We build special machines for makers of small electric motors. Several of them join the end covers of 180-size motors by hand and want a machine that does the whole cover; we expect to build 20 a year.

1. The machine takes an iron end cover 19.6 x 14.6 x 3.8 mm, 1.5 g, with a 5 mm boss. It puts a paperboard washer into the boss's 4 mm bore, presses in a bushing 4 mm across and 2 mm long, and adds a plastic plate 18.4 x 11.6 x 2.3 mm. The plate is held for good by its own two pegs.
2. At least 40 finished covers a minute.
3. Covers, bushings and plates arrive loose and are topped up while it runs. Washers can be bought loose or as board 0.25 mm thick, 14 mm wide, on 300 mm rolls. A washer supply must last an eight-hour shift.
4. Pressing a bushing home takes up to 700 N.
5. Floor space 2.4 x 1.3 m, height 1.7 m, mass 350 kg at most. It must roll into place and stand level. The work passes 750 to 950 mm above the floor.
6. Supply: one 220 V, 50 Hz socket, 800 W, and works air at 0.5 MPa.
7. Fingers are kept from the presses to ISO 13857. Opening a guard takes the air off until someone resets it by hand. Nothing hot can be touched.
8. Worn cutting edges are changed with the machine in place.
9. Our shop cuts, mills, turns and welds in small batches. We have no moulds or press tools, and castings must come from simple patterns. Fitters set each machine up by hand.

The designer's answer:

**What the brief fixes**

Forty a minute is 1.5 s a cover. The hardest push is 700 N. A shift needs 8 x 60 x 40 = 19,200 washers. The plate goes in from above, so its pegs come out underneath and must be headed from below.

**1. A straight track, not a dial**

A dial with five stations 160 mm apart, for loading, three presses and unloading, is 800/π = 255 mm across. It needs a machined nest at every station and an anvil under each press. In a straight channel the covers push each other, and the presses push straight down through the beds on the table.

- The track is 785 mm long, in two milled 42CrMo4 beds. Stations lie 8 and 10 pitches of 19.6 mm apart.
- Covers may be 0.05 mm short. At the end of a stroke the last station is 28 covers from the leading pawl, so a cover can lag by 28 x 0.05 = 1.4 mm. At each station a V slide catches the boss from up to 1.8 mm off.
- Two sprung pawls, 98 mm apart, ride on one carriage. The trailing one fetches a new cover and the leading one pushes the row. The stroke is 24 mm: one pitch, plus 4.4 mm for the pawls to drop in behind the next rims.

**2. Air cylinders, not a camshaft**

Cams would time everything from one motor, but they drive to a depth whatever the force. A cylinder stalls at a known force when a bushing sits crooked, and the air is there. Seal friction is taken as 15%.

| Motion | Bore, mm | Thrust at 0.5 MPa | Asked |
|---|---|---|---|
| Index | 16 | 100 N | a few newtons of friction, and the carriage |
| Washer punches | 50 | 982 N | about 280 N: (π x 3.7 + π x 2.3) x 0.25 x 60 MPa, assumed |
| Bushing press | 50 | 982 N, 834 N moving | 700 N |
| Plate press, riveter | 63 | 1,559 N each | the press must not be lifted by the riveter |

A 40 mm bore would give the bushing 628 N, which is too little.

**3. Washers from the roll**

Loose 0.25 mm board overlaps and sticks in a feeder. The roll holds π/4 x (300² - 60²)/0.25/12 = 22,600 washers at a 12 mm pitch.

- One punch pierces the 2.3 mm hole. The next blanks the washer and carries it on a pip into the boss, with 0.15 mm a side.
- The die leaves the blanking punch 0.025 mm a side. Hardened bushes guide both punches more closely than that, so they keep off its edge.
- A stepper turns a 20 mm roller directly: 0.4 N m over 10 mm is 40 N on the tape. A full step moves 0.31 mm and the pip has only 0.1 mm a side in its hole, so the driver is set to eighth steps of 0.04 mm.

**4. A gantry for the bushing, columns for the others**

A needle must thread the bushing before the punch pushes it. Its 34 mm square cylinder sits inside the moving slide, between two beams and two pillars, on 20 mm posts. Posts in line with the track would stand in the bed; square to it, they would block the locator and the bushing shuttle. They stand at 50 degrees.

The other two rams run greased in cast iron columns. At the plate press a pin comes down through the hollow punch with the plate, so the cylinder stands 50 mm behind. If the punch takes all the thrust, that is 1,559 x 0.05 = 78 N m. Over the 60 mm of ram left in its way at the bottom, the gibs take about 2 kN, or 10 MPa at the peak. Hence a hardened ram, and gibs that lap it by 6.8 mm.

**5. Heading the pegs**

A brass block with a 150 W cartridge lifts two cupped tips at 220 °C. Stop bolts end the stroke 0.4 mm under the cover when cold. The 66 mm of brass under the tips grows 66 x 200 x 20.5e-6 = 0.27 mm and the steel tips another 0.04 mm, which leaves about 0.1 mm hot, less what the insulator grows: set the bolts again at heat. A PPS insulator keeps heat from the lift beam, and a closed sheet guard surrounds it all.

**6. Loose parts**

A metre of stacked covers is 1,000/3.8 = 263, under seven minutes' work. So covers and plates come from vibrating bowls of 450 and 500 mm on their own stands, which keeps their shaking off the track. A small bought bowl feeds the bushings. Covers drop 189 mm down a rail of six rods; plates slide down a curved rail. Each big bowl swings on leaf springs at an estimated 60 to 70 Hz, inside its controller's 40 to 120 Hz.

Both stands roll on levelling casters like the table's. With casters 50 mm inside the corners, a wheel could swing in to 100 mm beside the far stand's weight, which lies an estimated 770 mm up, and the stand would tip at about 7 degrees. So the casters stand 5 mm outside the corners: a wheel stays 150 mm off, and the far stand tips at about 11 degrees, where 10 are usually asked of equipment on wheels.

**7. Table and frame**

The table is 850 x 550 x 15 mm steel, faced on both sides so that the gantry's posts stand parallel within their bushes' 0.06 mm play. At 25 mm it would weigh 37 kg more and use up the mass limit. The frame is 50 mm tube on levelling casters.

**8. Guards, air and wiring**

Clear PET guards close round each press. Three pieces come off to clear a jam, each with a coded switch. Any switch, or the stop button, drops the dump valve, the contactor and the stepper driver.

Eleven valves serve fourteen cylinders: the three locators share one, and so do the two jaws. From above the table, hoses of 4 and 6 mm and the sensor leads drop through lined holes in it or round its end. Every 220 V cable that enters the cabinet has a gland in its roof. The heater's cables hang in a loop, because it moves.

**Making**

- Beds, slides, brackets, aluminium beams: milled. Jaws, locators, rams and cutting tools are hardened and ground.
- Punches, posts, knobs: turned.
- Frame and stands: sawn tube, welded.
- Panels, boxes, guards, rail plates: laser cut and bent.
- Bowls: stainless sheet, rolled, spun and TIG welded.
- Columns, gibs, feeder bases: cast iron.
- Bought: cylinders, valves, bushes, casters, stepper, switchgear, feeder magnets.

**Assembly and service**

1. Weld the frame, fit the casters, screw on the table.
2. Line up the beds and the shuttle guide, then ream their dowel holes together with the table's, from below. Lift the beds to hang the riveter, whose top screws lie under them, and put them back.
3. Fit slides, die and strips, then the index unit and the covers' rail.
4. Build the presses over the track, with their fixed guards. Pass both tape punches through the die by hand before air is put on.
5. Add the plate rail, the guards that come off, tape gear, control box and cabinet.
6. Roll the feeder stands in and dock the bowls with their casters' pads: 1.5 mm clear of each rail and 0.4 mm above it.

With the ram down, the tape punches come out upward through their backing screws' holes. The die is screwed from under the table and slides out toward the operator.

**Check against the brief**

- 40 a minute: to be tested. Feed, locators, needle, bushing press, riveter, return and locators back take 0.24 + 0.1 + 0.1 + 0.2 + 0.15 + 0.24 + 0.1 = 1.13 s. That leaves 0.37 s for valves and for forming the pegs, provided that the bushing shuttle and the plate's pin return in the meantime and each bowl sorts 40 parts a minute.
- Washers for a shift: met, 22,600, which lasts eight hours at up to 47 a minute.
- Topping up while running: met, but often. With 10 mm of covers, half of it air, the shallow bowl holds about 490, or 12 minutes.
- 700 N: met, 834 N.
- Size: met, 2.13 x 1.13 m and 1.53 m high. The reel overhangs the table by 378 mm on the operator's side.
- Mass: to be weighed. Estimates run from 278 to 316 kg.
- Work height: met along the track, 834 mm. The bowls are filled higher up, over rims at 1,000 and 1,030 mm. That is above 950 mm: the buyer must say whether the limit holds for feeding too, and if so the bowls and their rails must come lower.
- Rolls into place and stands level: met, on twelve levelling casters for 250 kg each, under the table and both feeder stands.
- One socket, 800 W: met, on one plug. Magnets 500, heater 150, 24 V loads 85, the rest 19: 754 VA. Only a power supply that wastes over a third of what it draws would use up the other 46.
- Air at 0.5 MPa: met; the thrusts in the table are taken at it, and the bushing's 700 N need only 0.42 MPa at the cylinder.
- ISO 13857: missed at the two column presses. Gaps of about 5 and 7 mm lie nearer the pinch than its 10 and 20 mm. A 12 mm test finger should not pass; probe the first machine. Lips on the guards must narrow these gaps to 4 mm, which may lie as near as 2 mm, and still let tape and plates through. For the bushing press nothing is shown yet: measure every gap in its guards, and how far it lies from the pinch. The feed slides, at 39 to 100 N, are outside the guards; they need fixed clear covers, set out to the same standard.
- Air off when a guard opens: provided on the three guards that come off to clear a jam, until the second push button resets the safety relay, and to be tested on each. The fixed guards and the heater's need no switch: they are screwed on, and come off only with a tool, for repairs with air and mains locked off. A new cover over the slides needs a coded switch in the same loop if it has to come off to clear jams; check how many the safety relay takes in series.
- Nothing hot in reach: the heater is covered; how warm its guard gets is to be tested.
- Cutting edges changed in place: met; above the lowered ram's nose 55 mm are free for a 47 mm punch.
- Plate held by its pegs: to be tested. The cup holds 0.8 mm³, but a peg that fills its 1.3 mm hole has 1.5 mm³ under the cover, and the rest must spread into the gap round the cup. Try it on real plates.
- Our own shop: met for cutting, milling, turning and welding; hardening, grinding, the bending and rolling of sheet and the spinning of the bowls' cones may have to go out. No piece needs a mould or a press tool, and the castings are columns, bars and discs of plain outline.

The guards' lips and the slides' covers asked for above are not yet in the model below, which must not be released without them.

design.py (build123d, millimetres) builds the pieces and their assembly, and ends with product, the parts list, where each made piece names the folder of its shop programs. Its other words: bodies: what moves as one, the first standing still; joins: how the copies of a body hold; joints: a tree, each at 0 in the pose drawn; stops: copies that meet at the end of a range; couples: gears, screws, belts and cables; followers: pushed along until they touch; springs: their two ends; cables: drawn only; order: each copy with the way it comes from, and how far; show: about six seconds of the product at work; yearly: how many are made in a year; spec: the ratings, loads, sizes and flows of such a product; drives: what moves each axis; tools: tool points with their payload; tolerances: datums, sizes and fits that matter, by piece. Part 1 of 6:

FILE: design.py
"""Four-in-one assembly machine for the end covers of 180-size micro motors.

Covers travel along the track toward -x. A paper washer is punched into the boss of each, a bushing is pressed in on it,
and a plastic plate is put on and hot-riveted from below. The operator stands on the +y side.
Pieces of a station have their origin on the table top, under the station's tool.
"""
from functools import cache
from math import cos, degrees, pi, radians, sin, sqrt, tan
from types import SimpleNamespace as Sizes
from typing import NamedTuple

from build123d import *


UP, DOWN, FRONT, BACK, LEFT, RIGHT = (0, 0, 1), (0, 0, -1), (0, -1, 0), (0, 1, 0), (-1, 0, 0), (1, 0, 0)
SIDES = (-1, 1)
CUT = Mode.SUBTRACT
PLAY = 0.06  # running clearance, taken off the slide or shaft
LEAD_IN = 0.5
EDGE_BREAK = 0.3  # filed on the cut edges of plates too large to tumble
PRESS = 0.02  # interference of pins and bushes
TOMMY_D = 3.2  # cross holes by which round pieces are screwed tight
RELIEF = 2  # a slide's shoulder stays this far off the bed, for the cutter's radius

# ISO metric screws: pitch, clearance hole, counterbore, head diameter, head height, socket
Metric = NamedTuple("Metric", [(n, float) for n in "pitch clear bore head high key".split()])
M = {3: Metric(0.5, 3.4, 6.5, 5.5, 3, 2.5), 4: Metric(0.7, 4.5, 8, 7, 4, 3), 5: Metric(0.8, 5.5, 9.5, 8.5, 5, 4),
     6: Metric(1, 6.6, 11, 10, 6, 5), 8: Metric(1.25, 9, 14, 13, 8, 6), 10: Metric(1.5, 11, 18, 16, 10, 8),
     12: Metric(1.75, 13.5, 20, 18, 12, 10), 16: Metric(2, 17.5, 26, 24, 16, 14)}
CAP, FLAT, BUTTON, SET, HEX = "ISO4762", "ISO10642", "ISO7380", "ISO4026", "ISO4017"
HEX_HEAD = {5: (8, 3.5), 6: (10, 4)}  # across flats, height
FLAT_HEAD = 2.24  # head diameter of a countersunk screw, in thread diameters


class Screws(NamedTuple):
    """Like screws: the way their heads face, and the points that the heads bear on."""
    d: int
    length: float
    way: tuple
    points: list
    kind: str = CAP
    name: str = ""

    def at(self, *places):
        """The same screws in each of these places, which all turn them the same way."""
        way = (Location((0, 0, 0), places[0].orientation) * Pos(self.way)).position
        return self._replace(way=tuple(way), points=[tuple((place * Pos(p)).position) for place in places for p in self.points])


def grid(xs, ys, zs):
    return [(x, y, z) for x in xs for y in ys for z in zs]


def both(size):
    return (-size, size)


def polar(r, angle, z=0):
    return (r * cos(radians(angle)), r * sin(radians(angle)), z)


def axis_at(point, way):
    return Plane(origin=point, z_dir=way).location


# ---------------------------------------------------------------- frame and table
TABLE_L, TABLE_W, TABLE_T, TABLE_CORNER = 850, 550, 15, 10
TUBE, TUBE_WALL, TUBE_R, LEG_L = 50, 2.5, 2, 700
CASTER_H, CASTER_JACK, CASTER_PLATE, CASTER_PLATE_T, CASTER_HOLES = 89, 7, 73, 4, 58  # 82 high on its wheel, and jacked up on its pad
PAD, PAD_T, CASTER_INSET = 80, 10, 37.5
FRAME_Z = CASTER_H + PAD_T
FRAME_TOP = FRAME_Z + LEG_L
TABLE_Z = FRAME_TOP + TABLE_T
TABLE = Pos(0, 0, TABLE_Z)
LEG_X, LEG_Y = (TABLE_L - TUBE) / 2, (TABLE_W - TUBE) / 2
SIDE_BOLTS, END_BOLTS = (-210, 0, 210), both(125)
VENT_D = 4
ACCESS_D = 15  # the table's screws go in through the tubes' lower walls
SIDE_SCREWS = Screws(8, 16, DOWN, grid(SIDE_BOLTS, [-LEG_Y], [-TABLE_T - TUBE_WALL]))
END_SCREWS = SIDE_SCREWS._replace(points=grid([-LEG_X], END_BOLTS, [-TABLE_T - TUBE_WALL]))
ACROSS = Rot(0, 0, 180)
TABLE_SCREWS = [screws.at(half) for screws in (SIDE_SCREWS, END_SCREWS) for half in (Pos(), ACROSS)]
CASTER_SCREWS = Screws(6, 12, DOWN, grid(both(CASTER_HOLES / 2), both(CASTER_HOLES / 2), [CASTER_H - CASTER_PLATE_T]), BUTTON)
CASTERS = [Pos(i * (TABLE_L / 2 - CASTER_INSET), j * (TABLE_W / 2 - CASTER_INSET)) * Rot(0, 0, 90 + 90 * i) for i in SIDES for j in SIDES]
CASTER_PADS = [Pos(i * (TABLE_L / 2 - CASTER_INSET), j * (TABLE_W / 2 - CASTER_INSET)) * Rot(0, 0, a)
               for i, j, a in ((-1, -1, 0), (1, -1, 90), (1, 1, 180), (-1, 1, 270))]
HOSE_HOLE_D = 30
FRONT_HOLES = [(x, -129) for x in (-269, -149, 21, 301)]
REAR_HOLES = [(-269, 161), (-25, 150), (5, 42), (160, 42), (-210, 45)]
SMALL_HOLES = [(-286, 67, 10), (-254, 64, 16)]
SPARE_HOLES = [(-174, -80), (-144, -80), (179, -80), (209, -80), (66, -123)]  # M5, unused

# ---------------------------------------------------------------- work and track
PITCH, COVER_W, COVER_H, COVER_T = 19.6, 14.6, 3.8, 0.5  # the cover of a 20.4 x 15.4 motor can
COVER_L = PITCH - 0.05  # the shortest cover; the stations are pitched for the longest, so a locator only ever draws its cover forward
BOSS_D, BOSS_H, BUSHING_D, BUSHING_L, PEG_X = 5, 2.2, 4, 2, 6
PLASTIC = Sizes(long=18.4, wide=11.6, thick=2.3, bore=4, peg=1.6)  # the plate, with its two pegs underneath
BUSHING_X = -61
PAPER_X, RIVET_X = BUSHING_X + 8 * PITCH, BUSHING_X - 10 * PITCH
PAPER, BUSHING, RIVET = Pos(PAPER_X, 0, 0), Pos(BUSHING_X, 0, 0), Pos(RIVET_X, 0, 0)
COVERS = [BUSHING_X + k * PITCH for k in range(-14, 25)]
BED_W, BED_H, FLOOR_H, GROOVE_W, GROOVE_H = 44, 24, 20, 6, 17.5  # the channel
CHANNEL_W = COVER_W + 0.1
BED_Y = BED_W / 2
TRACK_END, TRACK_JOINT, TRACK_START = -360, -125, TABLE_L / 2
STRIP_W, STRIP_T = 16, 5
STRIP_Y, TRACK_H = BED_Y - STRIP_W / 2, BED_H + STRIP_T
DIE_L, DIE_T, STRIPPER_T = 32, 10, 6
BLANK_D = BUSHING_D - 0.3  # the punch enters the cover's boss with 0.15 a side
PAPER_T, PIERCE_D, TAPE_PITCH, SLUG_D = 0.25, 2.3, 12, 3.5  # the washer's hole is pierced one pitch before it is blanked
TAPE_W, TAPE_SLOT, TAPE_H = 14, (14.4, 0.6), BED_H + DIE_T
SEAT_HOLES, STOP_HOLE, SENSOR_HOLE = (-318, -295), -234, BUSHING_X + 15 * PITCH
# cover strips: from, to, screw holes
STRIPS = {"Exit strip": (TRACK_END, TRACK_JOINT, (-340, *SEAT_HOLES, STOP_HOLE, -152)), "Bushing strip": (TRACK_JOINT, 15, (-107, -1)),
          "Short strip": (15, PAPER_X - DIE_L / 2, (39, 68)), "Sensor strip": (PAPER_X + DIE_L / 2, 244, (130, SENSOR_HOLE)),
          "Entry strip": (244, TRACK_START, (253, 333, 410))}
STRIP_HOLES = [x for _, _, holes in STRIPS.values() for x in holes]
STRIP_SCREWS = Screws(4, 12, UP, grid([x for x in STRIP_HOLES if x not in (*SEAT_HOLES, STOP_HOLE, SENSOR_HOLE)], both(STRIP_Y), [TRACK_H])
                      + grid(SEAT_HOLES, [-STRIP_Y], [TRACK_H]), FLAT)
BED_SCREWS = Screws(6, 25, DOWN, grid((-348, -145, -105, 20, 180, 340), [0], [-TABLE_T]))
BED_DOWELS, DOWEL_D, DOWEL_L, DOWEL_UP = (-330, -165, -85, 320), 6, 20, 8
PIN_D, PIN_L = 3, 10  # dowels that locate the presses and the shuttle to the table
OVERLAY_T = 6  # plates that lie on the strips
OVERLAY_H = TRACK_H + OVERLAY_T
SENSOR_BRIDGE_SCREWS = Screws(4, 20, UP, grid([SENSOR_HOLE], both(STRIP_Y), [OVERLAY_H]), FLAT)
PLATE_STOP_SCREWS = Screws(4, 20, UP, grid([STOP_HOLE], both(STRIP_Y), [OVERLAY_H]), FLAT)
SEAT_SCREWS = Screws(4, 20, UP, grid(SEAT_HOLES, [STRIP_Y], [OVERLAY_H]))
FIBRES = [(SENSOR_HOLE - 5, 0, TRACK_H - 2), (COVERS[-3] - 8, 0, TRACK_H - 2)]
LUG_X, LUG = 368, (12, 10, 14)
LUG_SCREW = Screws(4, 25, UP, [(LUG_X, -BED_Y - LUG[1] / 2, LUG[2])])
MOUTH_FLARE, MOUTH_ANGLE = 1.5, 20  # lead-in of the channel and the strips, where the covers come in
MOUTH_L = MOUTH_FLARE / tan(radians(MOUTH_ANGLE))
DIE_TOP = TAPE_H + STRIPPER_T
# Die and stripper are screwed from under the table; lifted off their dowels, they slide out toward the operator
DIE_SCREWS = Screws(4, 55, DOWN, [(-11, -STRIP_Y, -TABLE_T), (11, STRIP_Y, -TABLE_T)])
DIE_DOWELS, DIE_DOWEL_D, DIE_DOWEL_L = [(-11, STRIP_Y), (11, -STRIP_Y)], 4, 20
BLANK_BUSH, PIERCE_BUSH = (BLANK_D, 7, 8), (PIERCE_D, 5, 9)  # hardened DIN 179 bushes guide the punches
GUIDE_PLAY, DIE_PLAY = 0.015, 0.05  # a punch is closer in its bush's F7 bore than in the die, so it keeps off the die's edge

# ---------------------------------------------------------------- chute and plate rail
CHUTE_FOOT = (18, 50, 10)
CHUTE_SCREWS = Screws(4, 20, UP, grid([TRACK_END - CHUTE_FOOT[0] / 2], both(19), [CHUTE_FOOT[2]]))
HOOD_W, HOOD_H, HOOD_L, CHUTE_T = 25, 25, 49, 1.5
CHUTE_TURN, CHUTE_SLOPE, CHUTE_L, CHUTE_W, CHUTE_WALL = 25, 29, 130, 28, 14
CHUTE = Pos(TRACK_END - HOOD_L, 0, GROOVE_H - CHUTE_T) * Rot(0, 0, 180 + CHUTE_TURN) * Rot(0, CHUTE_SLOPE, 0)
RAIL_START, RAIL_FLAT, RAIL_R1, RAIL_CLIMB, RAIL_RISE, RAIL_R2, RAIL_ENTRY = RIVET_X - 10, 43, 220, 46, 43, 150, 16
RAIL_W, RAIL_FLOOR, CHEEK_T, CHEEK_H = round(PLASTIC.wide + 0.4), 8, 4, 13
RAIL_GROOVE = PLASTIC.peg + 0.4  # between the two runners
LEDGE_H = OVERLAY_H + RAIL_FLOOR - 0.5  # the plate steps down from the rail on to the jaws


def on_runs(runs, s, lift):
    """How far out and up, and at what slope, a point lies that is s along these (length, radius) runs and lift above them."""
    out, up, slope = 0, 0, 0
    for length, r in runs:
        step = max(min(s, length), 0)
        if r:
            out, up, slope = out + r * (sin(slope + step / r) - sin(slope)), up + r * (cos(slope) - cos(slope + step / r)), slope + step / r
        else:
            out, up = out + step * cos(slope), up + step * sin(slope)
        s -= length
    return out - lift * sin(slope), up + lift * cos(slope), degrees(slope)


def rail_point(s, lift=0):
    """(x, z) at a distance s along the plate rail's underside, raised square to it by lift."""
    out, up, _ = on_runs(RAIL_RUNS, s, lift)
    return RAIL_START - out, OVERLAY_H + up


RAIL_RUNS = [(RAIL_FLAT, 0), (RAIL_R1 * radians(RAIL_CLIMB), RAIL_R1), (RAIL_RISE, 0), (RAIL_R2 * radians(RAIL_CLIMB - RAIL_ENTRY), -RAIL_R2)]
RAIL_MOUTH = rail_point(sum(length for length, _ in RAIL_RUNS), RAIL_FLOOR)[0]  # cut plumb, to meet the near bowl's outlet
CHEEK_SCREWS = Screws(3, 20, BACK, [(x, RAIL_W / 2 + CHEEK_T, z)
                                    for x, z in (rail_point(s, (RAIL_FLOOR - RAIL_GROOVE) / 2) for s in (12, 125, 235, 328))], BUTTON)
RAIL_SCREWS = Screws(3, 10, DOWN, [(-310, 0, TRACK_H)], FLAT)
# A pin across the cheeks keeps the waiting plate flat, and its ends bar the gaps beside the rail to a finger
HOLD_DOWN = Sizes(x=RAIL_START - 4, d=3, long=40, ear=(8, 16))
HOLD_DOWN.z = OVERLAY_H + RAIL_FLOOR + PLASTIC.thick + 0.3 + HOLD_DOWN.d / 2
# The drag spring is bent 6 degrees further than it sits. It presses the head of the row with 4 N, which stops it within 0.2
DRAG = Sizes(start=-289, tab=17, sole=21, wide=10, t=0.3, r=1.5, angle=15, free=6)
DRAG.slope = (TRACK_H - DRAG.t - FLOOR_H - COVER_H) / sin(radians(DRAG.angle))
DRAG_SCREWS = Screws(3, 10, DOWN, grid((-293, -301), [0], [TRACK_H - DRAG.t]), BUTTON)

# ---------------------------------------------------------------- air cylinders, origin on the mounting face, rod toward -z; strokes and insides
AIR, INSERTER_AIR = 0.5, 0.12  # MPa; the inserter waits on the plate with 24 N, so the jaws can slide out from under it
SEAL_LOSS = 0.15  # share of a piston's thrust that friction takes while it moves
PLATE_CYL = Sizes(bore=63, stroke=40, side=77, holes=60, high=86, rod=20, out=8, thread=10, bolt=8, sunk=14, hose=6, male=0, grams=950)
BUSHING_CYL = Sizes(bore=50, stroke=30, side=64, holes=50, high=70.5, rod=20, out=8, thread=10, bolt=6, sunk=8, hose=6, male=0, grams=560)
PAPER_CYL = Sizes(bore=50, stroke=20, side=64, holes=50, high=60.5, rod=20, out=8, thread=10, bolt=6, sunk=8, hose=6, male=0, grams=500)
PILOT_CYL = Sizes(bore=20, stroke=15, side=34, holes=24, high=44.5, rod=8, out=5, thread=4, bolt=4, sunk=5, hose=4, male=0, grams=110)
SEPARATOR_CYL = Sizes(bore=16, stroke=20, side=29, holes=20, high=38.5, rod=6, out=16, thread=5, bolt=3, sunk=4.5, hose=4, male=10, grams=70)  # no magnet, no switches
SLIDE_CYL = Sizes(bore=10, stroke=10, barrel=11, cap=12, high=56, nose=8, pitch=1, nose_l=8, rod=4, out=28, male=15, tail=0, hose=4, grams=35)
SHUTTLE_CYL = Sizes(bore=16, stroke=60, barrel=17.5, cap=19, high=107, nose=10, pitch=1, nose_l=8, rod=5, out=28, male=15, tail=0, hose=4, grams=85)
INSERTER_CYL = Sizes(bore=16, stroke=75, barrel=17.5, cap=19, high=122, nose=10, pitch=1, nose_l=8, rod=5, out=28, male=15, tail=0, hose=4, grams=95)
INDEX_CYL = Sizes(bore=16, stroke=25, barrel=18.5, cap=21, high=97, nose=16, pitch=1.5, nose_l=16, rod=6, out=50, male=16, tail=16, hose=4, grams=130)
CAP_L, PORT_INSET, PISTON_T = 10, 9, 8


def through_bolts(c, grip):
    """The bolts that pass through a compact cylinder and go grip deep into the plate on its rod side."""
    return Screws(c.bolt, c.high - c.sunk + grip, UP, grid(both(c.holes / 2), both(c.holes / 2), [c.high - c.sunk]))


def facing(point, back, ports):
    """A cylinder's place: its mounting face, the way its body stands off, the way its ports face."""
    return Plane(origin=point, z_dir=back, x_dir=Vector(back).cross(Vector(ports))).location


# ---------------------------------------------------------------- side slides
SLIDE_W, SLIDE_H, NOSE_W, NOSE_H = 10, 19, 8, 17  # the locator's nose and V
GUIDE_W, GUIDE_END, GUIDE_STEP, GUIDE_CAP_T = 28, 48, 60, 5
SLIDE_FLOOR = SLIDE_H - SLIDE_W / 2
JAW_W, JAW_H, JAW_FLOOR, JAW_TOP, JAW_SHUT, JAW_LEDGE = 12, 37.5, 31, 46, 4.5, 1.5  # the jaws' ledges
PLATE_END, PLATE_STOP_H = RIVET_X + PLASTIC.long / 2 + 0.1, 48
PLATE_FIBRE = axis_at((PLATE_END + 0.5, 0, LEDGE_H + PLASTIC.thick / 2), RIGHT)  # looks at the plate on the jaws
FRONT_FACE, REAR_FACE, BRACKET_T, BRACKET_FOOT, THREAD_IN = -85, 77, 6, (16, 8), 7
SLIDE_BRACKET = Sizes(wide=30, high=31, corner=4, bolts=10, holes=[(SLIDE_CYL.nose, SLIDE_H)])
JAW_BRACKET = Sizes(wide=40, high=47, corner=10, bolts=14, holes=[(SLIDE_CYL.nose, SLIDE_H), (SLIDE_CYL.nose, JAW_H)])
GUIDE_BOLTS = grid(both(9.5), [-(BED_Y + GUIDE_END) / 2], [0])
GUIDE_SCREWS = Screws(4, 40, UP, [(x, y, BED_H + GUIDE_CAP_T) for x, y, _ in GUIDE_BOLTS], FLAT)
JAW_GUIDE_SCREWS = Screws(4, 60, UP, [(x, y, JAW_TOP + GUIDE_CAP_T) for x, y, _ in GUIDE_BOLTS], FLAT)
SLIDE_BRACKETS = [station * Pos(0, FRONT_FACE, 0) for station in (PAPER, BUSHING)]
JAW_BRACKETS = [RIVET * Pos(0, y, 0) for y in (FRONT_FACE, REAR_FACE - BRACKET_T)]
SLIDE_CYLS = [PAPER * facing((0, FRONT_FACE, SLIDE_H), FRONT, LEFT), BUSHING * facing((0, FRONT_FACE, SLIDE_H), FRONT, RIGHT),
              RIVET * facing((0, FRONT_FACE, SLIDE_H), FRONT, RIGHT), RIVET * facing((0, FRONT_FACE, JAW_H), FRONT, RIGHT),
              RIVET * facing((0, REAR_FACE, JAW_H), BACK, RIGHT)]


def bracket_screws(b):
    return Screws(4, 16, UP, grid(both(b.bolts), [(BRACKET_T + BRACKET_FOOT[0]) / 2], [BRACKET_FOOT[1]]))


# ---------------------------------------------------------------- the two column presses
COLUMN_X, COLUMN_DEEP, FLANGE_X, FLANGE_T = 33, 28, 47, 9
RAM_W, RAM_DEEP, TONGUE_W, TONGUE_DEEP, GIB_T, GIB_X, ROD_BACK = 40, 18, 26, 8, 8, 26.5, 24
GIB_LAP = 6.8  # each gib reaches so far over the ram's way
GREASE = Sizes(nipple=6, seat=6, port=8, duct=2.5, groove=(33, 4, 1), x=7)
STOP_OUT = 7  # a stop bolt under each ram sets its depth, before the cylinder's end
FOOT_L, FOOT_T, GUSSET_T, PRESS_LEG_W = 14, 11, 8, 40
KNOB = Sizes(head=18, head_t=6, neck=10, neck_l=7, collar=16, stud=12, gap=1)  # floating joint in a T-slot
SHORT_COLLAR, LONG_COLLAR = 4, 14
SLOT_DEEP = KNOB.neck_l - KNOB.gap + KNOB.head_t
PAPER_PRESS = Sizes(cyl=PAPER_CYL, leg_y=-44, leg_h=44, leg_t=14, front=-43, top=126, plate_t=8, back=25, ram_h=66, nose=19, nose_t=24, shank=6,
                    punches=(0, TAPE_PITCH), anvil=DIE_TOP, flange_bolts=(-38, -28.5), gib_bolts=both(30))
PLATE_PRESS = Sizes(cyl=PLATE_CYL, leg_y=-58, leg_h=79, leg_t=19, front=-74, top=180, plate_t=10, back=26, ram_h=95, nose=13, nose_t=20, shank=14,
                    punches=(0,), anvil=JAW_TOP + GUIDE_CAP_T, flange_bolts=(-65, -51), gib_bolts=(-40, 0, 40))
for p in (PAPER_PRESS, PLATE_PRESS):
    p.face, p.rod_y, p.deck = p.front + COLUMN_DEEP, p.front + ROD_BACK, p.top + p.plate_t
    p.place = Pos(0, p.rod_y, p.deck)
    p.ram_top = p.deck - p.cyl.out - SHORT_COLLAR - KNOB.gap
    p.middle, p.travel = (p.leg_h + p.top) / 2, p.ram_h - STOP_OUT - p.anvil
    p.pins = grid(both(COLUMN_X + PIN_D), [sum(p.flange_bolts) / 2], [0])
    p.column_pins = [(x, y, p.leg_h) for x, y, _ in p.pins]
    p.stop_seat = (0, p.face + 4.5, p.ram_h)
    p.stop_bolt = Screws(5, 16, DOWN, [(*p.stop_seat[:2], p.ram_h - STOP_OUT + HEX_HEAD[5][1])], HEX)
    p.foot_screws = Screws(5, 16, UP, grid(both(FLANGE_X + FOOT_L / 2), (p.leg_y - 12, p.leg_y + 12), [FOOT_T - 5.5]))
    p.flange_screws = Screws(5, 20, UP, grid(both((COLUMN_X + FLANGE_X) / 2), p.flange_bolts, [p.leg_h + FLANGE_T]))
    p.gib_screws = Screws(5, 16, BACK, grid(both(GIB_X), [p.face + GIB_T], [p.middle + z for z in p.gib_bolts]))
    p.gusset_screws = {s: Screws(4, 16, (s, 0, 0), [(s * (COLUMN_X + GUSSET_T), p.front + y, p.top - z) for y, z in ((13, 29), (7, 41), (19, 41))],
                                 FLAT) for s in SIDES}
    p.deck_screws = Screws(5, 20, UP, grid(both(12), [p.front + 5], [p.deck]), FLAT)
    p.edge_screws = Screws(4, 20, UP, grid(both(COLUMN_X + GUSSET_T / 2), (p.face + 6, p.back - 12), [p.deck]), FLAT)
    p.cylinder_screws = through_bolts(p.cyl, 7.5 if p is PAPER_PRESS else 8).at(p.place)
    p.set_screw = Screws(4, 6, RIGHT, grid([p.shank / 2 + 6], p.punches, [p.ram_h + 6]), SET)
GREASE_PORTS, GREASE_SUNK = grid(both(10), [PAPER_PRESS.front], [PAPER_PRESS.middle]), 2
RAM_NIPPLE = (GREASE.x, PLATE_PRESS.face + TONGUE_DEEP, PLATE_PRESS.middle)
PUNCH_TIP = FLOOR_H + COVER_T - BOSS_H + 0.4 + PAPER_PRESS.travel  # it lays the washer on the boss's floor, and never leaves its bush
PIERCE_TIP = TAPE_H + 7  # it pierces when the other punch holds the tape, and never leaves its bush
PUNCH_SHANK, PUNCH_NECK, PIP_D, PIP_L, DIE_LAND = 16, 3, PIERCE_D - 0.2, 2.8, 4
# The tape punches have no heads: each bears on a screw that sets its length, and comes out upward through the screw's hole
BACKING_SCREWS = Screws(8, 8, UP, grid([0], PAPER_PRESS.punches, [PAPER_PRESS.ram_h + PAPER_PRESS.nose_t]), SET)
PLATE_TOP = FLOOR_H + COVER_T + PLASTIC.thick  # top of the plastic plate when it is home
HOLLOW_PUNCH = Sizes(collar=18, collar_t=4, d=11.5, bore=8.5, fork=(7, 26))
SPIGOT, SPIGOT_TAPER = (PLASTIC.bore + 0.05, 1.8), 0.1  # wedges lightly in the plate's hole
INSERTER_D, MOUNT, MOUNT_BORE = 8, (52, (-10, 22), 22), 12
INSERTER_FACE = PLATE_PRESS.deck + MOUNT[2]
INSERTER = facing((0, 0, INSERTER_FACE), UP, RIGHT)
INSERTER_TOP = INSERTER_FACE - INSERTER_CYL.out + 8
MOUNT_SCREWS = Screws(4, 25, UP, grid(both(20), [15], [INSERTER_FACE - 5]))

# ---------------------------------------------------------------- bushing press, in the axes of its gantry
GANTRY = Rot(0, 0, -50)
POST_D, POST_X, BRIDGE_H, BRIDGE_T, BRIDGE_W = 20, 88, 262, 15, 75
BEAM_L, BEAM_W, BEAM_T, BEAM_CORNER = 226, 50, 20, 4
POST_L = BRIDGE_H + BRIDGE_T
TENON = (12, 9)  # posts and hangers stand in reamed holes of the table
CAP_T, UPPER_H, LOWER_H, LOWERED = 13, 226, 116, 8
BUSHING_STROKE = 25  # to the depth bar, 5 short of the cylinder's end
PILLAR, PILLAR_X = (20, 48), 47
BUSH_D, BUSH_FLANGE = 30, (39, 7)
BASE = Sizes(x=16, y=25, high=59, foot=38, foot_t=10, slit=1.5)
POST_BASES = [Pos((GANTRY * Pos(s * POST_X, 0, 0)).position) * Rot(0, 0, 90 - 90 * s) for s in (1, -1)]
BASE_SCREWS = Screws(5, 20, UP, grid(both(9), both(31.5), [BASE.foot_t]))
CLAMP_SCREWS = Screws(5, 20, LEFT, grid([-BASE.x + 6], [17], (18, 47)), name="Clamp screw")
POST_CAPS = [Pos(s * POST_X, 0, 0) for s in SIDES]
POST_CAP_SCREWS = Screws(5, 20, UP, grid(both(15), both(15), [POST_L + CAP_T - 6]))
POST_SCREW = Screws(8, 20, UP, [(0, 0, POST_L + CAP_T - 8.5)])
BUSHING_BOLTS = through_bolts(BUSHING_CYL, 12.5).at(Pos(0, 0, POST_L))
UPPER_SCREWS = Screws(6, 25, UP, grid(both(PILLAR_X), both(14), [UPPER_H + BEAM_T - 7]))
LOWER_SCREWS = Screws(6, 25, DOWN, grid(both(PILLAR_X), both(14), [LOWER_H + 7]))
HOLDER = Sizes(wide=50, wall=8, foot_t=12, back=20)
HOLDER_SCREWS = Screws(5, 16, FRONT, grid(both(15), [-BEAM_W / 2 - HOLDER.wall], [UPPER_H + 8]), FLAT)
PILOT_FACE = UPPER_H - HOLDER.foot_t - PILOT_CYL.high
PILOT_BOLTS = Screws(4, 50, DOWN, grid(both(PILOT_CYL.holes / 2), both(PILOT_CYL.holes / 2), [PILOT_FACE + PILOT_CYL.sunk]))
SLEEVE = Sizes(shank=14, d=18, neck=10, tip=3.9, tip_l=17, bore=8.2, bore_deep=76, needle=2.1)
SLEEVE_TIP = FLOOR_H + COVER_T + BUSHING_STROKE - LOWERED
SLEEVE_SCREW = Screws(5, 16, BACK, [(0, SLEEVE.shank / 2 + 16, LOWER_H + BEAM_T / 2)], SET)
PILOT = Sizes(head=20, head_t=10, d=8, stud=7, needle=2, needle_l=60, needle_in=8)
PILOT_END = SLEEVE_TIP + PILOT.needle_l - PILOT.needle_in
DEPTH_BAR = Sizes(x=-20, wide=14, thick=6, top=LOWER_H + 14, slot=18, step=(4, 10), shim=1)
DEPTH_SCREW = Screws(5, 16, FRONT, [(DEPTH_BAR.x, -BEAM_W / 2 - DEPTH_BAR.thick, LOWER_H + 7)])

# ---------------------------------------------------------------- bushing shuttle
SHUTTLE_H, SHUTTLE_FACE, SHUTTLE_CAP_T, SHUTTLE_NOSE, POCKET_D = 36, 171, 5, 6, BUSHING_D + 0.1
SHUTTLE_FLOOR, SHUTTLE_T = SHUTTLE_H - BUSHING_L - 0.15, BUSHING_L - 0.1  # thinner than a bushing, it passes under the next one
SHUTTLE_TRAVEL = SHUTTLE_CYL.stroke - 1  # its head stops on the guide's end
KEEPER = Sizes(d=3, long=7, ball=1.5, out=0.45, z=31.5)  # two ball plungers hold the bushing up until the pilot has threaded it
KEEPERS = [axis_at((s * POCKET_D / 2, 0, KEEPER.z), (s, 0, 0)) for s in SIDES]
SHUTTLE_TAIL, SHUTTLE_HEAD = SHUTTLE_FACE - SHUTTLE_CYL.out + THREAD_IN, 14
SHUTTLE_GUIDE_END = SHUTTLE_TAIL - SHUTTLE_HEAD - SHUTTLE_TRAVEL
SHUTTLE_BRACKET = Sizes(wide=36, high=49, corner=8, bolts=13, holes=[(SHUTTLE_CYL.nose, SHUTTLE_H)])
SHUTTLE_STAND = BUSHING * Pos(0, SHUTTLE_FACE - BRACKET_T, 0)
SHUTTLE = BUSHING * facing((0, SHUTTLE_FACE, SHUTTLE_H), BACK, LEFT)
SHUTTLE_SCREWS = Screws(4, 50, UP, grid(both(9), (30, 44), [SHUTTLE_H + SHUTTLE_CAP_T]), FLAT)
SHUTTLE_PINS = grid([0], (30, 70), [0])
TABLE_PINS = [station * Pos(point) for station, points in ((PAPER, PAPER_PRESS.pins), (RIVET, PLATE_PRESS.pins), (BUSHING, SHUTTLE_PINS))
              for point in points]
MAGAZINE = Sizes(d=8, bore=4.2, long=38, seat=44, boss=56)
BUSHING_FIBRE = axis_at((GUIDE_W / 2 - 8, SHUTTLE_TRAVEL, SHUTTLE_H + 4), RIGHT)  # looks at the foot of the stack
SMALL_BOWL = Sizes(at=(-36, 136), d=80, base=60, base_h=52, outlet=8, outlet_h=MAGAZINE.seat + MAGAZINE.long + 0.5, top=90)  # keeps the tube full
SMALL_BOWL_SCREWS = Screws(4, 25, DOWN, grid(both(20), [0], [-TABLE_T])).at(Pos(SMALL_BOWL.at))

# ---------------------------------------------------------------- clear guards round the three presses
# Each press has a fixed guard, and on the operator's side one that comes off to clear a jam and carries the magnet of a coded safety switch.
# Notches in a lower edge, as (from, to, height), fit it over what passes under it.
CLEAR_T, CLEAR_GAP, CLEAR_LOW, EAR_W, SCREW_EDGE = 3, 1, 2, 14, 6
GUARD_SWITCH = Sizes(d=12, pitch=1, long=45, hole=12.5, nut=(18, 6), gap=2)
GUARD_MAGNET = Sizes(d=8, high=12, stud=4, stud_l=10, nut=(7, 5))
GUARD_REACH = GUARD_MAGNET.high + GUARD_SWITCH.gap  # from a guard to its switch's face
PRESS_GUARD_X, SHIELD_BOLT_X, SWITCH_Y, SWITCH_DROP = 15.5, 7, 3, 12
PAPER_PRESS.guard = Sizes(stagger=0, aprons=[])
PLATE_PRESS.guard = Sizes(stagger=-20, aprons=[(PLATE_PRESS.anvil + CLEAR_GAP, PLATE_PRESS.leg_h - CLEAR_GAP)])  # its aprons lie on the legs
PAPER_PRESS.shield = Sizes(x=16, end=-BED_Y, low=30, notches=[(-8, 8, 35)])  # over the tape
PLATE_PRESS.shield = Sizes(x=21, end=PLATE_PRESS.face + GIB_T, low=CLEAR_LOW, notches=[(-24, 24, 13), (-5, 5, 43)])  # over bracket and rods
for p in (PAPER_PRESS, PLATE_PRESS):
    p.guard.screws = Screws(4, 8, BACK, [(s * GIB_X, p.face + GIB_T + CLEAR_T, p.middle + s * p.guard.stagger) for s in SIDES], BUTTON)
    p.guard.magnet = axis_at((PRESS_GUARD_X + CLEAR_T, SWITCH_Y, p.top - SWITCH_DROP), RIGHT)
    p.shield.screws = Screws(4, 8, FRONT, grid(both(SHIELD_BOLT_X), [p.front - CLEAR_T], [p.leg_h + SCREW_EDGE]), BUTTON)
# The bushing press stands in a sleeve that hangs from its bridge: a pane with a hatch, and a shell round the other three sides
PANE = Sizes(x=140, y=(29, 34), step=68, doorway=(-6, 48, 88), spacer=(4.3, 8), slot=6, slots=[(-27, 179), (-27, 201), (31, 204)], slot_l=16,
             notches=[(-140, -96, 92), (-64, -35, 57), (-48, -41, 92), (-35, -11, 42), (-11, -6, 24), (48, 59, 30), (59, 80, 16), (107, 114, 12)])
SHELL = Sizes(x=118.5, y=-41, lip=36, notches=[(-67, -41, 30), (-41, -30, 25), (-30, -4, 30), (24, 29, 30), (29, 65, 25), (65, 76, 32)],
              end_notches={-1: [(3, 19, 16), (19, 29, 92)], 1: [(-24, -3, 16)]})
HATCH = Sizes(x=(-30, 66), z=(25, 96), ear=(-14, 4), ear_z=32, notches=[(-30, -14, 42), (-14, 5, 38), (5, 24, 30), (35, 66, 30)])
HATCH.magnet = axis_at((sum(HATCH.ear) / 2, 50, HATCH.ear_z), DOWN)
PANE_SCREWS = Screws(4, 16, BACK, grid(both(POST_X), [PANE.y[1]], [BRIDGE_H + BRIDGE_T / 2]), BUTTON)
SHELL_SCREWS = Screws(4, 8, FRONT, grid(both(PANE.x - 8), [PANE.y[0] - CLEAR_T], (30, 120, 250))[1:], BUTTON)
HATCH_SCREWS = Screws(4, 8, BACK, grid((HATCH.x[0] + 8, HATCH.x[1] - 8), [PANE.y[1] + CLEAR_T], [70]), BUTTON)
INSERT = (4, 5, 5)  # heat-set: thread, outside, length
INSERTS = [axis_at((x, PANE.y[0], z), FRONT) for x, _, z in SHELL_SCREWS.points + HATCH_SCREWS.points]

# ---------------------------------------------------------------- riveter under the table; all but its cylinder
HANGER_D, HANGER_X, HANGER_L, SHELF = 16, 54, 125, (144, 80, 12)
SHELF_TOP = -TABLE_T - HANGER_L
RIVETER = facing((0, 0, SHELF_TOP - SHELF[2]), DOWN, BACK)
LIFT_H, LIFT, LIFT_BUSH_D = SHELF_TOP - SHELF[2] + PLATE_CYL.out + SHORT_COLLAR + KNOB.gap, (136, 32, 25), 20
INSULATOR = (70, 20, 12)
HEATER_H = LIFT_H + LIFT[2] + INSULATOR[2]
HEATER, STEM, STEM_TOP = (44, 20, 26), (20, 12), -28
RIVETER_TRAVEL = PLATE_CYL.stroke - 2  # to two stop bolts under the table: the tips end 0.4 under the cover when cold, and 0.1 when hot
RIVETER_STOPS = Screws(6, 70, UP, [(s * 41, -s * 11, -TABLE_T - RIVETER_TRAVEL - HEX_HEAD[6][1]) for s in SIDES], HEX)
TIP_D, TIP_L, TIP_IN, TIP_SHANK, TIP_HOLE, POCKET = 2.8, 17.6, 8, (4, 9.5), 3.4, (25, 12)
TIP_CUP = Sizes(d=2.2, angle=120)
TIP_CUP.deep = TIP_CUP.d / 2 / tan(radians(TIP_CUP.angle / 2))
GUARD_Y, GUARD_T, GUARD_TOP = 30, 2, -TABLE_T - 5
GUARD_SCREWS = Screws(4, 8, LEFT, grid([-SHELF[0] / 2 - GUARD_T], (*both(6.5), *both(17)), [SHELF_TOP - SHELF[2] / 2]), BUTTON)
CARTRIDGE_D, CARTRIDGE_H, PROBE_H = 8, HEATER_H + 18, HEATER_H + 32
HANGER_TOP_SCREWS = Screws(8, 30, UP, grid(both(HANGER_X), [0], [0]), FLAT)
HANGER_LOW_SCREWS = Screws(8, 25, DOWN, grid(both(HANGER_X), [0], [SHELF_TOP - SHELF[2]]))
RIVETER_BOLTS = through_bolts(PLATE_CYL, 8).at(RIVETER)
# Flanged sleeves dowel the insulator to beam and heater, and take the screws' load off the hot plastic
LIMITER = Sizes(bore=4.2, d=6, long=9, flange=9, flange_t=1, z=HEATER_H - INSULATOR[2] / 2)
INSULATOR_SCREWS = Screws(4, 16, UP, grid(both(28), [0], [LIMITER.z + LIMITER.flange_t]))
HEATER_SCREWS = Screws(4, 16, DOWN, grid(both(16), [0], [LIMITER.z - LIMITER.flange_t]))
CARTRIDGE_SCREW = Screws(4, 6, FRONT, [(0, -HEATER[1] / 2, CARTRIDGE_H)], SET)
HEATER_EARTH = Screws(5, 8, BACK, [(0, HEATER[1] / 2 + 1, HEATER_H + 7)])
JUNCTION = Sizes(x=(26, 56), y=(LIFT[1] / 2, LIFT[1] / 2 + 11), z=(LIFT_H + 3, LIFT_H + 23), grips=((45.5, 5), (51, 2.5)), way=(47.5, 13))
JUNCTION.middle = sum(JUNCTION.y) / 2
JUNCTION_SCREWS = Screws(3, 12, BACK, grid((30.5, 38), [JUNCTION.y[0] + 7], [sum(JUNCTION.z) / 2]))

# ---------------------------------------------------------------- index unit
# Its cylinder stands behind the track's middle, so that the entry rail comes down in front of it.
WALL_Y, WALL_T, WALL_X, WALL_H, WALL_CORNER = 54, 10, (368, 440), 94, 30
WALL_FOOT = Sizes(x=(340, 400), wide=12, high=13)
WALL_SCREWS = Screws(6, 25, DOWN, grid((347, 364), [WALL_Y - WALL_FOOT.wide / 2], [-TABLE_T]))
INDEX_FACE, INDEX_Y, INDEX_H, ARM_T, ARM_LOW, ARM_FRONT = 487, 22, 71, 8, 52, 4
INDEX = facing((INDEX_FACE, INDEX_Y, INDEX_H), RIGHT, DOWN)
ARM_SCREWS = Screws(4, 55, RIGHT, grid([INDEX_FACE], [WALL_Y + WALL_T / 2], (ARM_LOW + 9, WALL_H - 9)))
RAIL_X, RAIL_H, GUIDE_RAIL, GUIDE_BLOCK, BLOCK_X = 378, 52, (62, 8, 12), (34.7, 13, 27), 421  # size 12 profile rail
GUIDE_RAIL_SCREWS = Screws(3, 12, FRONT, grid([RAIL_X + 6 + 25 * k for k in range(3)], [WALL_Y - 3.5], [RAIL_H]))
INDEX_STROKE = 24  # one pitch, and 4.4 more so that the lifted pawls clear the next rims and drop in
PAWL_SPAN = 5 * PITCH  # the trailing pawl takes the new cover, the leading one pushes the row
PAWLS = {"trailing pawl": Pos(), "leading pawl": Pos(-PAWL_SPAN, 0, 0)}
PAWL_TIP = (COVERS[-1] - PITCH / 2 + COVER_T + 0.9 + INDEX_STROKE - PITCH, 22)
PAWL_PIVOT, PAWL_PIN_D, PAWL_THREAD, PAWL_HUB, PAWL_T, PAWL_TAIL, PAWL_TOP, PAWL_LIFT = (429, 40), 5, (4, 7), 12, 6, (427, 438), 62, 9
PAWL_STOP = Sizes(arm=9.5, lean=25, pin=3, hole=4.5, long=12)
PAWL_HOLDER = Sizes(x=(428, 448), y=(PAWL_T / 2, 11), z=(31, 78), lip=(6, 8, 14))
PAWL_HOLDER_SCREWS = Screws(4, 10, FRONT, [(x, PAWL_HOLDER.y[0] + 4.5, z) for x, z in ((435, 57), (442, 38))])
SPRING = Sizes(h=57, outer=3.8, wire=0.4, coils=10, free=16, sunk=8, seat=4.2)
SPRING_SCREW = Screws(5, 4, RIGHT, [(PAWL_HOLDER.x[1], 0, SPRING.h)], SET)  # backs the spring in the holder's lip
SPRING.ends = (PAWL_TAIL[1] - SPRING.sunk, PAWL_HOLDER.x[1] - SPRING_SCREW.length)
SPRING.fitted = SPRING.ends[1] - SPRING.ends[0]
CARRIAGE = Sizes(y=(PAWL_HOLDER.y[1], 23), toe=402, crown=(411, PAWL_HOLDER.x[0], 82), arm=(8, 12), boss=(20, 14), back=WALL_Y - GUIDE_BLOCK[1])
CARRIAGE_SCREWS = Screws(3, 25, FRONT, grid((BLOCK_X - 7.5, BLOCK_X + 7.5), [CARRIAGE.back - 22], (RAIL_H - 10, RAIL_H + 10)))
STOP_DOG = Sizes(x=(408, PAWL_HOLDER.x[0] - 1), y=(2, 21), z=(73, 90))
STOP_DOG_SCREWS = Screws(3, 10, UP, grid((414.5, 422.5), [16], [STOP_DOG.z[1] - 3.5]))
STOP_BLOCK = Sizes(long=8, post=(1, 11), low=30, shelf=35, web=RAIL_H + GUIDE_RAIL[2] / 2, high=84)
STOP_BLOCK_SCREWS = Screws(4, 20, BACK, grid([WALL_X[0] + STOP_BLOCK.long / 2], [WALL_Y + WALL_T], (36, 52)))
STOP_SCREW = Screws(5, 20, LEFT, [(STOP_DOG.x[0] - INDEX_STROKE - 20, sum(STOP_BLOCK.post) / 2, STOP_BLOCK.high - 6)])
SEPARATOR_X, SEPARATOR_H, BLADE_W, BLADE_TIP, BLADE_HEAD = COVERS[-1] + PITCH / 2 + 2, 21, 4, 8, 10
BLADE_END = BED_Y + SEPARATOR_CYL.stroke + RELIEF + BLADE_HEAD + 1
SEPARATOR = facing((SEPARATOR_X, WALL_Y + WALL_T, SEPARATOR_H), BACK, RIGHT)
SEPARATOR_BOLTS = through_bolts(SEPARATOR_CYL, 6).at(SEPARATOR)
WINDOW_D = 16

# ---------------------------------------------------------------- paper tape: guides, rollers and reel
TAPE_GUIDE, TAPE_CAP_T = (30, 13), 4
TAPE_GUIDES = [PAPER * Pos(0, y, 0) for y in (-169, 125)]
TAPE_SCREWS = Screws(4, 50, UP, grid(both(10.5), [0], [TAPE_H + TAPE_CAP_T]), FLAT)

ROLLER_Y, ROLLER_H, ROLLER_D, ROLLER_W, PINCH_D, PINCH_PIN_D, NIP = -233, 35, 20, 15, 18, 5, 0.2
PINCH_H = ROLLER_H + (ROLLER_D + PINCH_D) / 2 - NIP
ROLLER_BASE, CHEEK_W, CHEEK_TOP = ((-27, 45), (-264, -200), 8), 50, 66
MOTOR_CHEEK, BEARING_CHEEK = (-18, -8), (12, 24)
NEMA17 = Sizes(side=42, long=48, holes=31, pilot=22, shaft=5, shaft_l=24, flat=0.5)
BEARING_625, BEARING_PRESS = (5, 16, 5), 0.01
STUB_D = BEARING_625[0] + 0.005  # k5 seat of the 625 bearing
MOTOR_SCREWS = Screws(3, 10, RIGHT,
                      grid([MOTOR_CHEEK[0] + 6], [ROLLER_Y + s * NEMA17.holes / 2 for s in SIDES], [ROLLER_H + s * NEMA17.holes / 2 for s in SIDES]))
CHEEK_FOOT_SCREWS = Screws(4, 16, DOWN, grid((sum(MOTOR_CHEEK) / 2, sum(BEARING_CHEEK) / 2), (ROLLER_Y - 7, ROLLER_Y + 7), [0]), FLAT)
ROLLER_BASE_SCREWS = Screws(5, 20, UP, grid([35], (-246, -214), [ROLLER_BASE[2]]), FLAT)
ROLLER_SCREW = Screws(3, 6, UP, [(0, ROLLER_Y, ROLLER_H + NEMA17.shaft / 2 - NEMA17.flat + 6)], SET)
REEL_Y, REEL_H, REEL_D, REEL_T, REEL_GAP = 493, 200, 320, 4, 14.6
REEL_ARM, UPRIGHT = ((-63, -28), (216, 516), 12), (10, 46, 222)
REEL = PAPER * axis_at((0, REEL_Y, REEL_H), RIGHT)
HUB_D, HUB_SPIGOT, AXLE_D, AXLE_FLANGE, HUB_L = 60, 22, 12, 50, REEL_GAP + 2 * REEL_T + 0.6
AXLE_THREAD = (10, 18)
REEL_ARM_SCREWS = Screws(6, 16, UP, grid([sum(REEL_ARM[0]) / 2], (238, 262), [REEL_ARM[2] - 6.5]))
UPRIGHT_SCREWS = Screws(5, 20, RIGHT, grid([REEL_ARM[0][1] + UPRIGHT[0]], (REEL_Y - 13, REEL_Y + 13), [REEL_ARM[2] / 2]))
AXLE_SCREW = Screws(6, 20, LEFT, [(REEL_ARM[0][1], REEL_Y, REEL_H)], FLAT)
DISC_SCREWS = {s: Screws(4, 12, (0, 0, s), [polar(19, 30 + 30 * s + 120 * k, s * (REEL_GAP / 2 + REEL_T)) for k in range(3)], FLAT) for s in SIDES}

# ---------------------------------------------------------------- control post and box
MAST, MAST_D, MAST_WALL, MAST_L, MAST_FLANGE = Pos(300, -200, 0), 30, 2, 532, (80, 10)
MAST_BOLTS = [polar(30, 30 + 120 * k) for k in range(3)]
MAST_SCREWS = Screws(6, 16, UP, [(x, y, MAST_FLANGE[1] - 6.5) for x, y, _ in MAST_BOLTS])
BOX = MAST * Pos(0, 0, MAST_L)
TOP_FLANGE = Rot(0, 180, 0)
BOX_SCREWS = MAST_SCREWS._replace(length=12).at(TOP_FLANGE)
BOX_L, BOX_Y, BOX_H, BOX_T, DOOR_T, DOOR_OVER, BOX_BAR = 180, (-61, 51), 160, 1.5, 10, 2, 10
BOX_SEAM = 0.3  # gap at a folded box's corners
FAN, FAN_T, FAN_HOLES, FAN_OPENING, GRILLE_T = 92, 25, 82.5, 88, 2  # 92 mm fan
FAN_SCREWS = Screws(4, 35, FRONT, grid(both(FAN_HOLES / 2), [BOX_Y[0] - GRILLE_T], [BOX_H / 2 + s * FAN_HOLES / 2 for s in SIDES]), BUTTON)
BAR_X = BOX_L / 2 - BOX_T - BOX_BAR / 2
DOOR_SCREWS = Screws(4, 16, BACK, grid(both(BAR_X), [BOX_Y[1] + DOOR_T], (20, BOX_H - 20)), BUTTON)
SCREEN, SCREEN_CUT, SCREEN_H, BUTTON_D, BUTTON_H, BUTTON_X = (128, 102), (119, 93), 102, 22, 27, (-50, 5, 50)
DOOR_SKIN, DOOR_POCKET = 4, (144, 150, 6)  # buttons and screen are made for panels of 1 to 6

# ---------------------------------------------------------------- panel; what is on its back
PANEL_X, PANEL_Y, PANEL_T, PANEL_LIP = (-179, LEG_X - TUBE / 2), 61, 2, 30
PANEL_Z = (FRAME_Z + TUBE - PANEL_T, FRAME_TOP)
PANEL_SCREWS = Screws(6, 10, DOWN, grid((-160, 30, 200, 350), [PANEL_Y + 19], [FRAME_TOP - PANEL_T]))
WAY_X, WAY_Z, WAY_R = (-150, 350), (700, 778), 15
CABINET = Sizes(x=158, long=372, low=177, high=403, back=210)
BOARD_X, BOARD_Z, BOARD_T, PANEL_BAR = (-22, 338), (190, 566), 6, (20, 10)
VALVE_PLATE = ((-160, BOARD_X[1]), (608, 698))
BAR_Y, ROOF = PANEL_Y + PANEL_T + PANEL_BAR[1], CABINET.low + CABINET.high
BOARD_Y, VALVE_Y = BAR_Y + BOX_T + BOARD_T, BAR_Y + BOARD_T
AT_CABINET = Pos(CABINET.x, 0, CABINET.low)
BAR_PLACES = (BOARD_X[0] + PANEL_BAR[0] / 2, BOARD_X[1] - PANEL_BAR[0] / 2)
BOARD_SCREWS = Screws(5, 16, BACK, grid(BAR_PLACES, [BOARD_Y], (BOARD_Z[0] + 12, BOARD_Z[1] - 12)))
VALVE_PLATE_SCREWS = Screws(5, 12, BACK, grid(BAR_PLACES, [VALVE_Y], (VALVE_PLATE[1][0] + 12, VALVE_PLATE[1][1] - 12)))
SILLS = (CABINET.low + BOX_T + BOX_BAR / 2, ROOF - BOX_T - BOX_BAR / 2)
CABINET_SCREWS = Screws(4, 8, BACK, grid((CABINET.x - 160, CABINET.x, CABINET.x + 160), [CABINET.back + PANEL_T], SILLS), BUTTON)
DIN_L, DIN_X, DIN_ROWS = 340, 160, (480, 360, 240)  # top-hat rail, EN 60715 35 x 7.5
BARB = 0.6  # of the units' spring catches
DIN_SCREWS = Screws(4, 6, BACK, grid((DIN_X - 150, DIN_X, DIN_X + 150), [BOARD_Y + 1], DIN_ROWS), BUTTON)
VALVES, VALVE_PITCH, MANIFOLD = 11, 18.5, Pos(122, VALVE_Y, 660)
MANIFOLD_L = VALVES * VALVE_PITCH + 30
MANIFOLD_SCREWS = Screws(4, 30, BACK, grid(both(MANIFOLD_L / 2 - 6), [26], both(20))).at(MANIFOLD)
INSERTER_VALVE = 8
AIR_UNIT = Pos(-110, VALVE_Y, 650)  # its bowl drains beside the cabinet
AIR_SCREWS = Screws(5, 8, BACK, grid(both(30), [3], [32])).at(AIR_UNIT)
MAIN_SWITCH, SWITCH_BOX = Pos(281, VALVE_Y, 655), (70, 70, 80)
SWITCH_SCREWS = Screws(4, 12, BACK, [(s * 28, 7, s * 33) for s in SIDES])
EARTH_SCREW = Screws(5, 6, BACK, [(325, BOARD_Y + 1, 300)])
TABLE_EARTH = Screws(5, 8, DOWN, [(330, 150, FRAME_TOP - 1)])
GROMMET_T, GROMMET_LIP, GROMMET_GRIP = 1.5, 3, 0.4
GLAND, PLUG_AT = (358, VALVE_Y + SWITCH_BOX[1] / 2, PANEL_Z[0] + PANEL_T), (300, 440)
ROOF_GLANDS = {name: (185 + 32 * k, 182, ROOF) for k, name in enumerate(("Near", "Far", "Heater", "Bushing", "Valves"))}
ROOF_GLANDS["Mains"] = (MAIN_SWITCH.position.X, GLAND[1], ROOF)
LEAD_ENTRY = Sizes(at=(70, 182, ROOF), slot=(166, 22), lip=5, columns=16, pitch=10)  # a pierced membrane takes the 24 V leads
LEAD_PORTS = [tuple(Vector(LEAD_ENTRY.at) + Vector(i - (LEAD_ENTRY.columns - 1) / 2, j) * LEAD_ENTRY.pitch)
              for i in range(LEAD_ENTRY.columns) for j in both(0.5)]
CORE_D, LEAD_D, MAINS_D, LOOM_D = 2.5, 4, 5, 6  # a lead has two to four cores in its sheath
# units on the rails: row, x, width, height, depth
UNITS = {"Sensor terminals": (0, 55, 120, 60, 50), "PLC": (0, 208, 182, 90, 86), "Fibre amplifier": (0, 315, 30, 70, 40),
         "Safety relay": (1, 15, 23, 90, 95), "Stepper driver": (1, 65, 34, 90, 76), "Temperature controller": (1, 125, 45, 90, 85),
         "Solid-state relay": (1, 180, 23, 90, 90), "Bushing feeder controller": (1, 228, 45, 90, 85), "Power supply": (1, 285, 40, 90, 100),
         "Near feeder controller": (2, 30, 60, 90, 95), "Far feeder controller": (2, 105, 60, 90, 95), "Contactor": (2, 180, 45, 80, 85),
         "Breaker": (2, 245, 36, 85, 70), "Mains terminals": (2, 300, 30, 50, 48)}

# ---------------------------------------------------------------- bowl feeders
# The near outlet is docked to the plate rail and the far one to the entry rail; the casters' pads set each a small step above its rail
DOCK_GAP, DOCK_STEP = 1.5, 0.4
STAND_TUBE, STAND_WALL, STAND_TOP_T, STAND_CORNER, STAND_Z = 30, 2, 8, 7, FRAME_Z
CASTER_OUT = 5  # a stand's casters lie so far outside its corners, so that it stands firm when their wheels swing in
BUFFER_D, BUFFER_H, BUFFER_R = 30, 20, 118
DRIVE_D, DRIVE_T, SPIGOT_D, DECK_H, SKIRT_T, SKIRT_GAP = 298, 32, 276, 62, 1.5, 3
DISC_D, DISC_H, DISC_T, RISER_D = 250, 185, 20, 200
DISC_RECESS, RISER_RECESS = (140, 0.3), (180, 0.5)  # the bolt springs a bowl's hub down on to the recess's floor, so its base grips on the edge
LEAF, LEAF_HOLES, LEAF_LEAN, LEAF_R, LEAF_CLAMP = (105, 55, 2), (86, 30), 40, 90, (19, 8)
LEAF_WAIST = 12  # lets a leaf bend on edge as the bowl twists, so that it doesn't work loose in its clamps
LEAF_STACK = 7 * LEAF[2]  # four leaves with spacers of the same strip between them; a bank is trimmed by changing a leaf for a spacer
BLOCK_L, MAGNET_GAP, MAGNET_H, ARMATURE, STUD_Y, STUD_L = 64, 0.6, 78, (80, 40, 15), 43, 60
MAGNET_Z = DISC_H - ARMATURE[2] - MAGNET_GAP - MAGNET_H
BOWL_H, RIM_W, OUTLET_T, BOLT_HEAD_T = 35, 25, 15, 10
SOCKET_PLAY, SOCKET_R = 0.2, 1.1  # the centre bolts' sockets take ISO 2936 keys; their round corners
# A bowl is welded of stainless sheet. Its coned floor sheds the parts to the wall, and they climb an open spiral to the outlet's selector.
# One that lies lengthwise with its boss or pegs in the groove passes under the wiper; any other stands higher and is swept back
BOWL_T, BOWL_BASE_T, CONE_T, CONE_FLAT, BOWL_HUB = 2, 3, 1.5, 64, (60, 8)
SPIRAL_CLIMB, SEAM_GAP = 3, 0.1
OUTLET_ARC, OUTLET_BEND, OUTLET_NOSE = (240, 305), 100, 25  # the outlet takes this much of the rim's place; its channel
SELECTOR_L, OUTLET_COVER = 50, (-45, 10)  # so far it is open to the bowl; where the cover starts, and how far short of the end it stops
WIPER = Sizes(ends=(6, 40), pad=18, tip=4, slot=7)  # it is set in its slots with the parts running
RIM_H, BOWL_SEAT = BOWL_H - BOWL_T, BOWL_BASE_T + BOWL_HUB[1] + CONE_T
NEAR = Sizes(stand=(-879, 172), side=500, leg=603, dock=RAIL_MOUTH - DOCK_GAP, heading=0, skew=7, turn=-6, riser=30, d=500, outlet=(240, 33), inset=21,
             bolt=(60, 32, 5, 30), track=RAIL_W, groove=RAIL_GROOVE, part_h=PLASTIC.thick, leaves=4)
FAR = Sizes(stand=(720, -231), side=400, leg=663, dock=587, heading=180, skew=0, turn=45, riser=0, d=450, outlet=(150, 25), inset=15,
            bolt=(32, 12, 5, 30), track=COVER_W + 0.4, groove=FLOOR_H - GROOVE_H, part_h=COVER_H, leaves=3)
for f in (NEAR, FAR):  # a bowl's pieces are drawn with the outlet toward +x
    f.top, f.bowl_h = STAND_Z + f.leg + STAND_TOP_T, DISC_H + DISC_T + f.riser
    f.wall, f.run_h = f.d / 2 - RIM_W, RIM_H - f.part_h - 0.5
    f.track_r = f.wall - f.track / 2
    f.cone_r = f.wall - f.track - 1
    f.lead = 2 * pi * f.track_r * tan(radians(SPIRAL_CLIMB))
    f.spiral_arc = 360 * (f.run_h - BOWL_BASE_T) / f.lead
    f.selector = Rot(0, 0, OUTLET_ARC[0] + 90) * Pos(0, -f.track_r, 0)  # x along the track, y toward the bowl's middle
    f.nose = Pos(f.outlet[0] - OUTLET_NOSE, f.inset - f.d / 2, 0) * Rot(0, 0, -f.skew)
    f.tip = (f.nose * Pos(OUTLET_NOSE, 0, 0)).position
    f.place = Pos(Vector(f.dock, 0, f.top + BUFFER_H) - f.tip.rotate(Axis.Z, f.heading + f.skew))
    f.drive, f.bowl = f.place * Rot(0, 0, f.turn), f.place * Pos(0, 0, f.bowl_h) * Rot(0, 0, f.heading + f.skew)
    f.cover_screws = Screws(3, 6, UP, grid((10, f.outlet[0] - OUTLET_NOSE), [4 - f.d / 2], [BOWL_H]), BUTTON)
    f.wiper_screws = Screws(3, 6, UP, grid((WIPER.ends[0] + 8, WIPER.ends[1] - 8), [-(f.track + WIPER.pad) / 2], [BOWL_H]), BUTTON)
BANKS = [Rot(0, 0, 120 * k) for k in range(3)]
LEAF_PLACE = Pos(LEAF_R, 0, (DECK_H + DISC_H) / 2) * Rot(LEAF_LEAN, 0, 0)  # x across the leaf, y through it, z along it
OVER = Pos(0, 0, DECK_H + DISC_H) * Rot(180, 0, 0)  # turns a bank's lower end into its upper one
LEAF_SCREWS = Screws(8, 35, BACK, grid(both(LEAF_HOLES[1] / 2), [LEAF[2] / 2 + LEAF_CLAMP[1]], [-LEAF_HOLES[0] / 2]))  # on a bank's outermost leaf
for f in (NEAR, FAR):
    layers = [LEAF[2] * (2 * k + 1 - f.leaves) for k in range(f.leaves)]
    f.stack = [LEAF_PLACE * Pos(0, y, 0) for y in layers]
    f.spacers = [LEAF_PLACE * Pos(0, y - LEAF[2], 0) for y in layers if y - LEAF[2] > -LEAF_STACK / 2]
BLOCK_SCREWS = Screws(8, 25, UP, grid((LEAF_R - 15, LEAF_R + 15), [-15], [DECK_H + 12]))
BUFFERS = [polar(BUFFER_R, 120 * k) for k in range(3)]
BUFFER_SCREWS = Screws(8, 16, DOWN, [(x, y, -BUFFER_H - STAND_TOP_T) for x, y, _ in BUFFERS])
ARMATURE_SCREWS = Screws(8, 20, DOWN, grid(both(26), [0], [DISC_H - 6]))
RISER_SCREWS = Screws(8, 35, UP, [polar(80, 60 + 120 * k, NEAR.bowl_h - 10) for k in range(3)])
SKIRT_SCREWS = [Screws(5, 10, polar(1, a), [polar(SPIGOT_D / 2 + 0.5 + SKIRT_T, a, 47)], BUTTON) for a in (-20, 70)]
LEAD_HOLE = polar(50, 180)

# ---------------------------------------------------------------- entry rail
# A gravity track of six rods in ribs. It takes the covers from the far outlet, drops 189 in front of the index cylinder and runs out level into
# the bed. The nine covers that stand in its steep part push the level ones on, a pitch in 0.15 s. All above the level run
ENTRY = Sizes(rod=2.5, wide=COVER_W + 0.8, high=COVER_H + 1.2, low_r=40, top_r=76, mouth=4, floor=FLOOR_H + 0.1)  # a cover needs 4.8 in the lower bend
ENTRY.level = FAR.dock - DOCK_GAP - ENTRY.mouth - ENTRY.top_r - ENTRY.low_r - TRACK_START
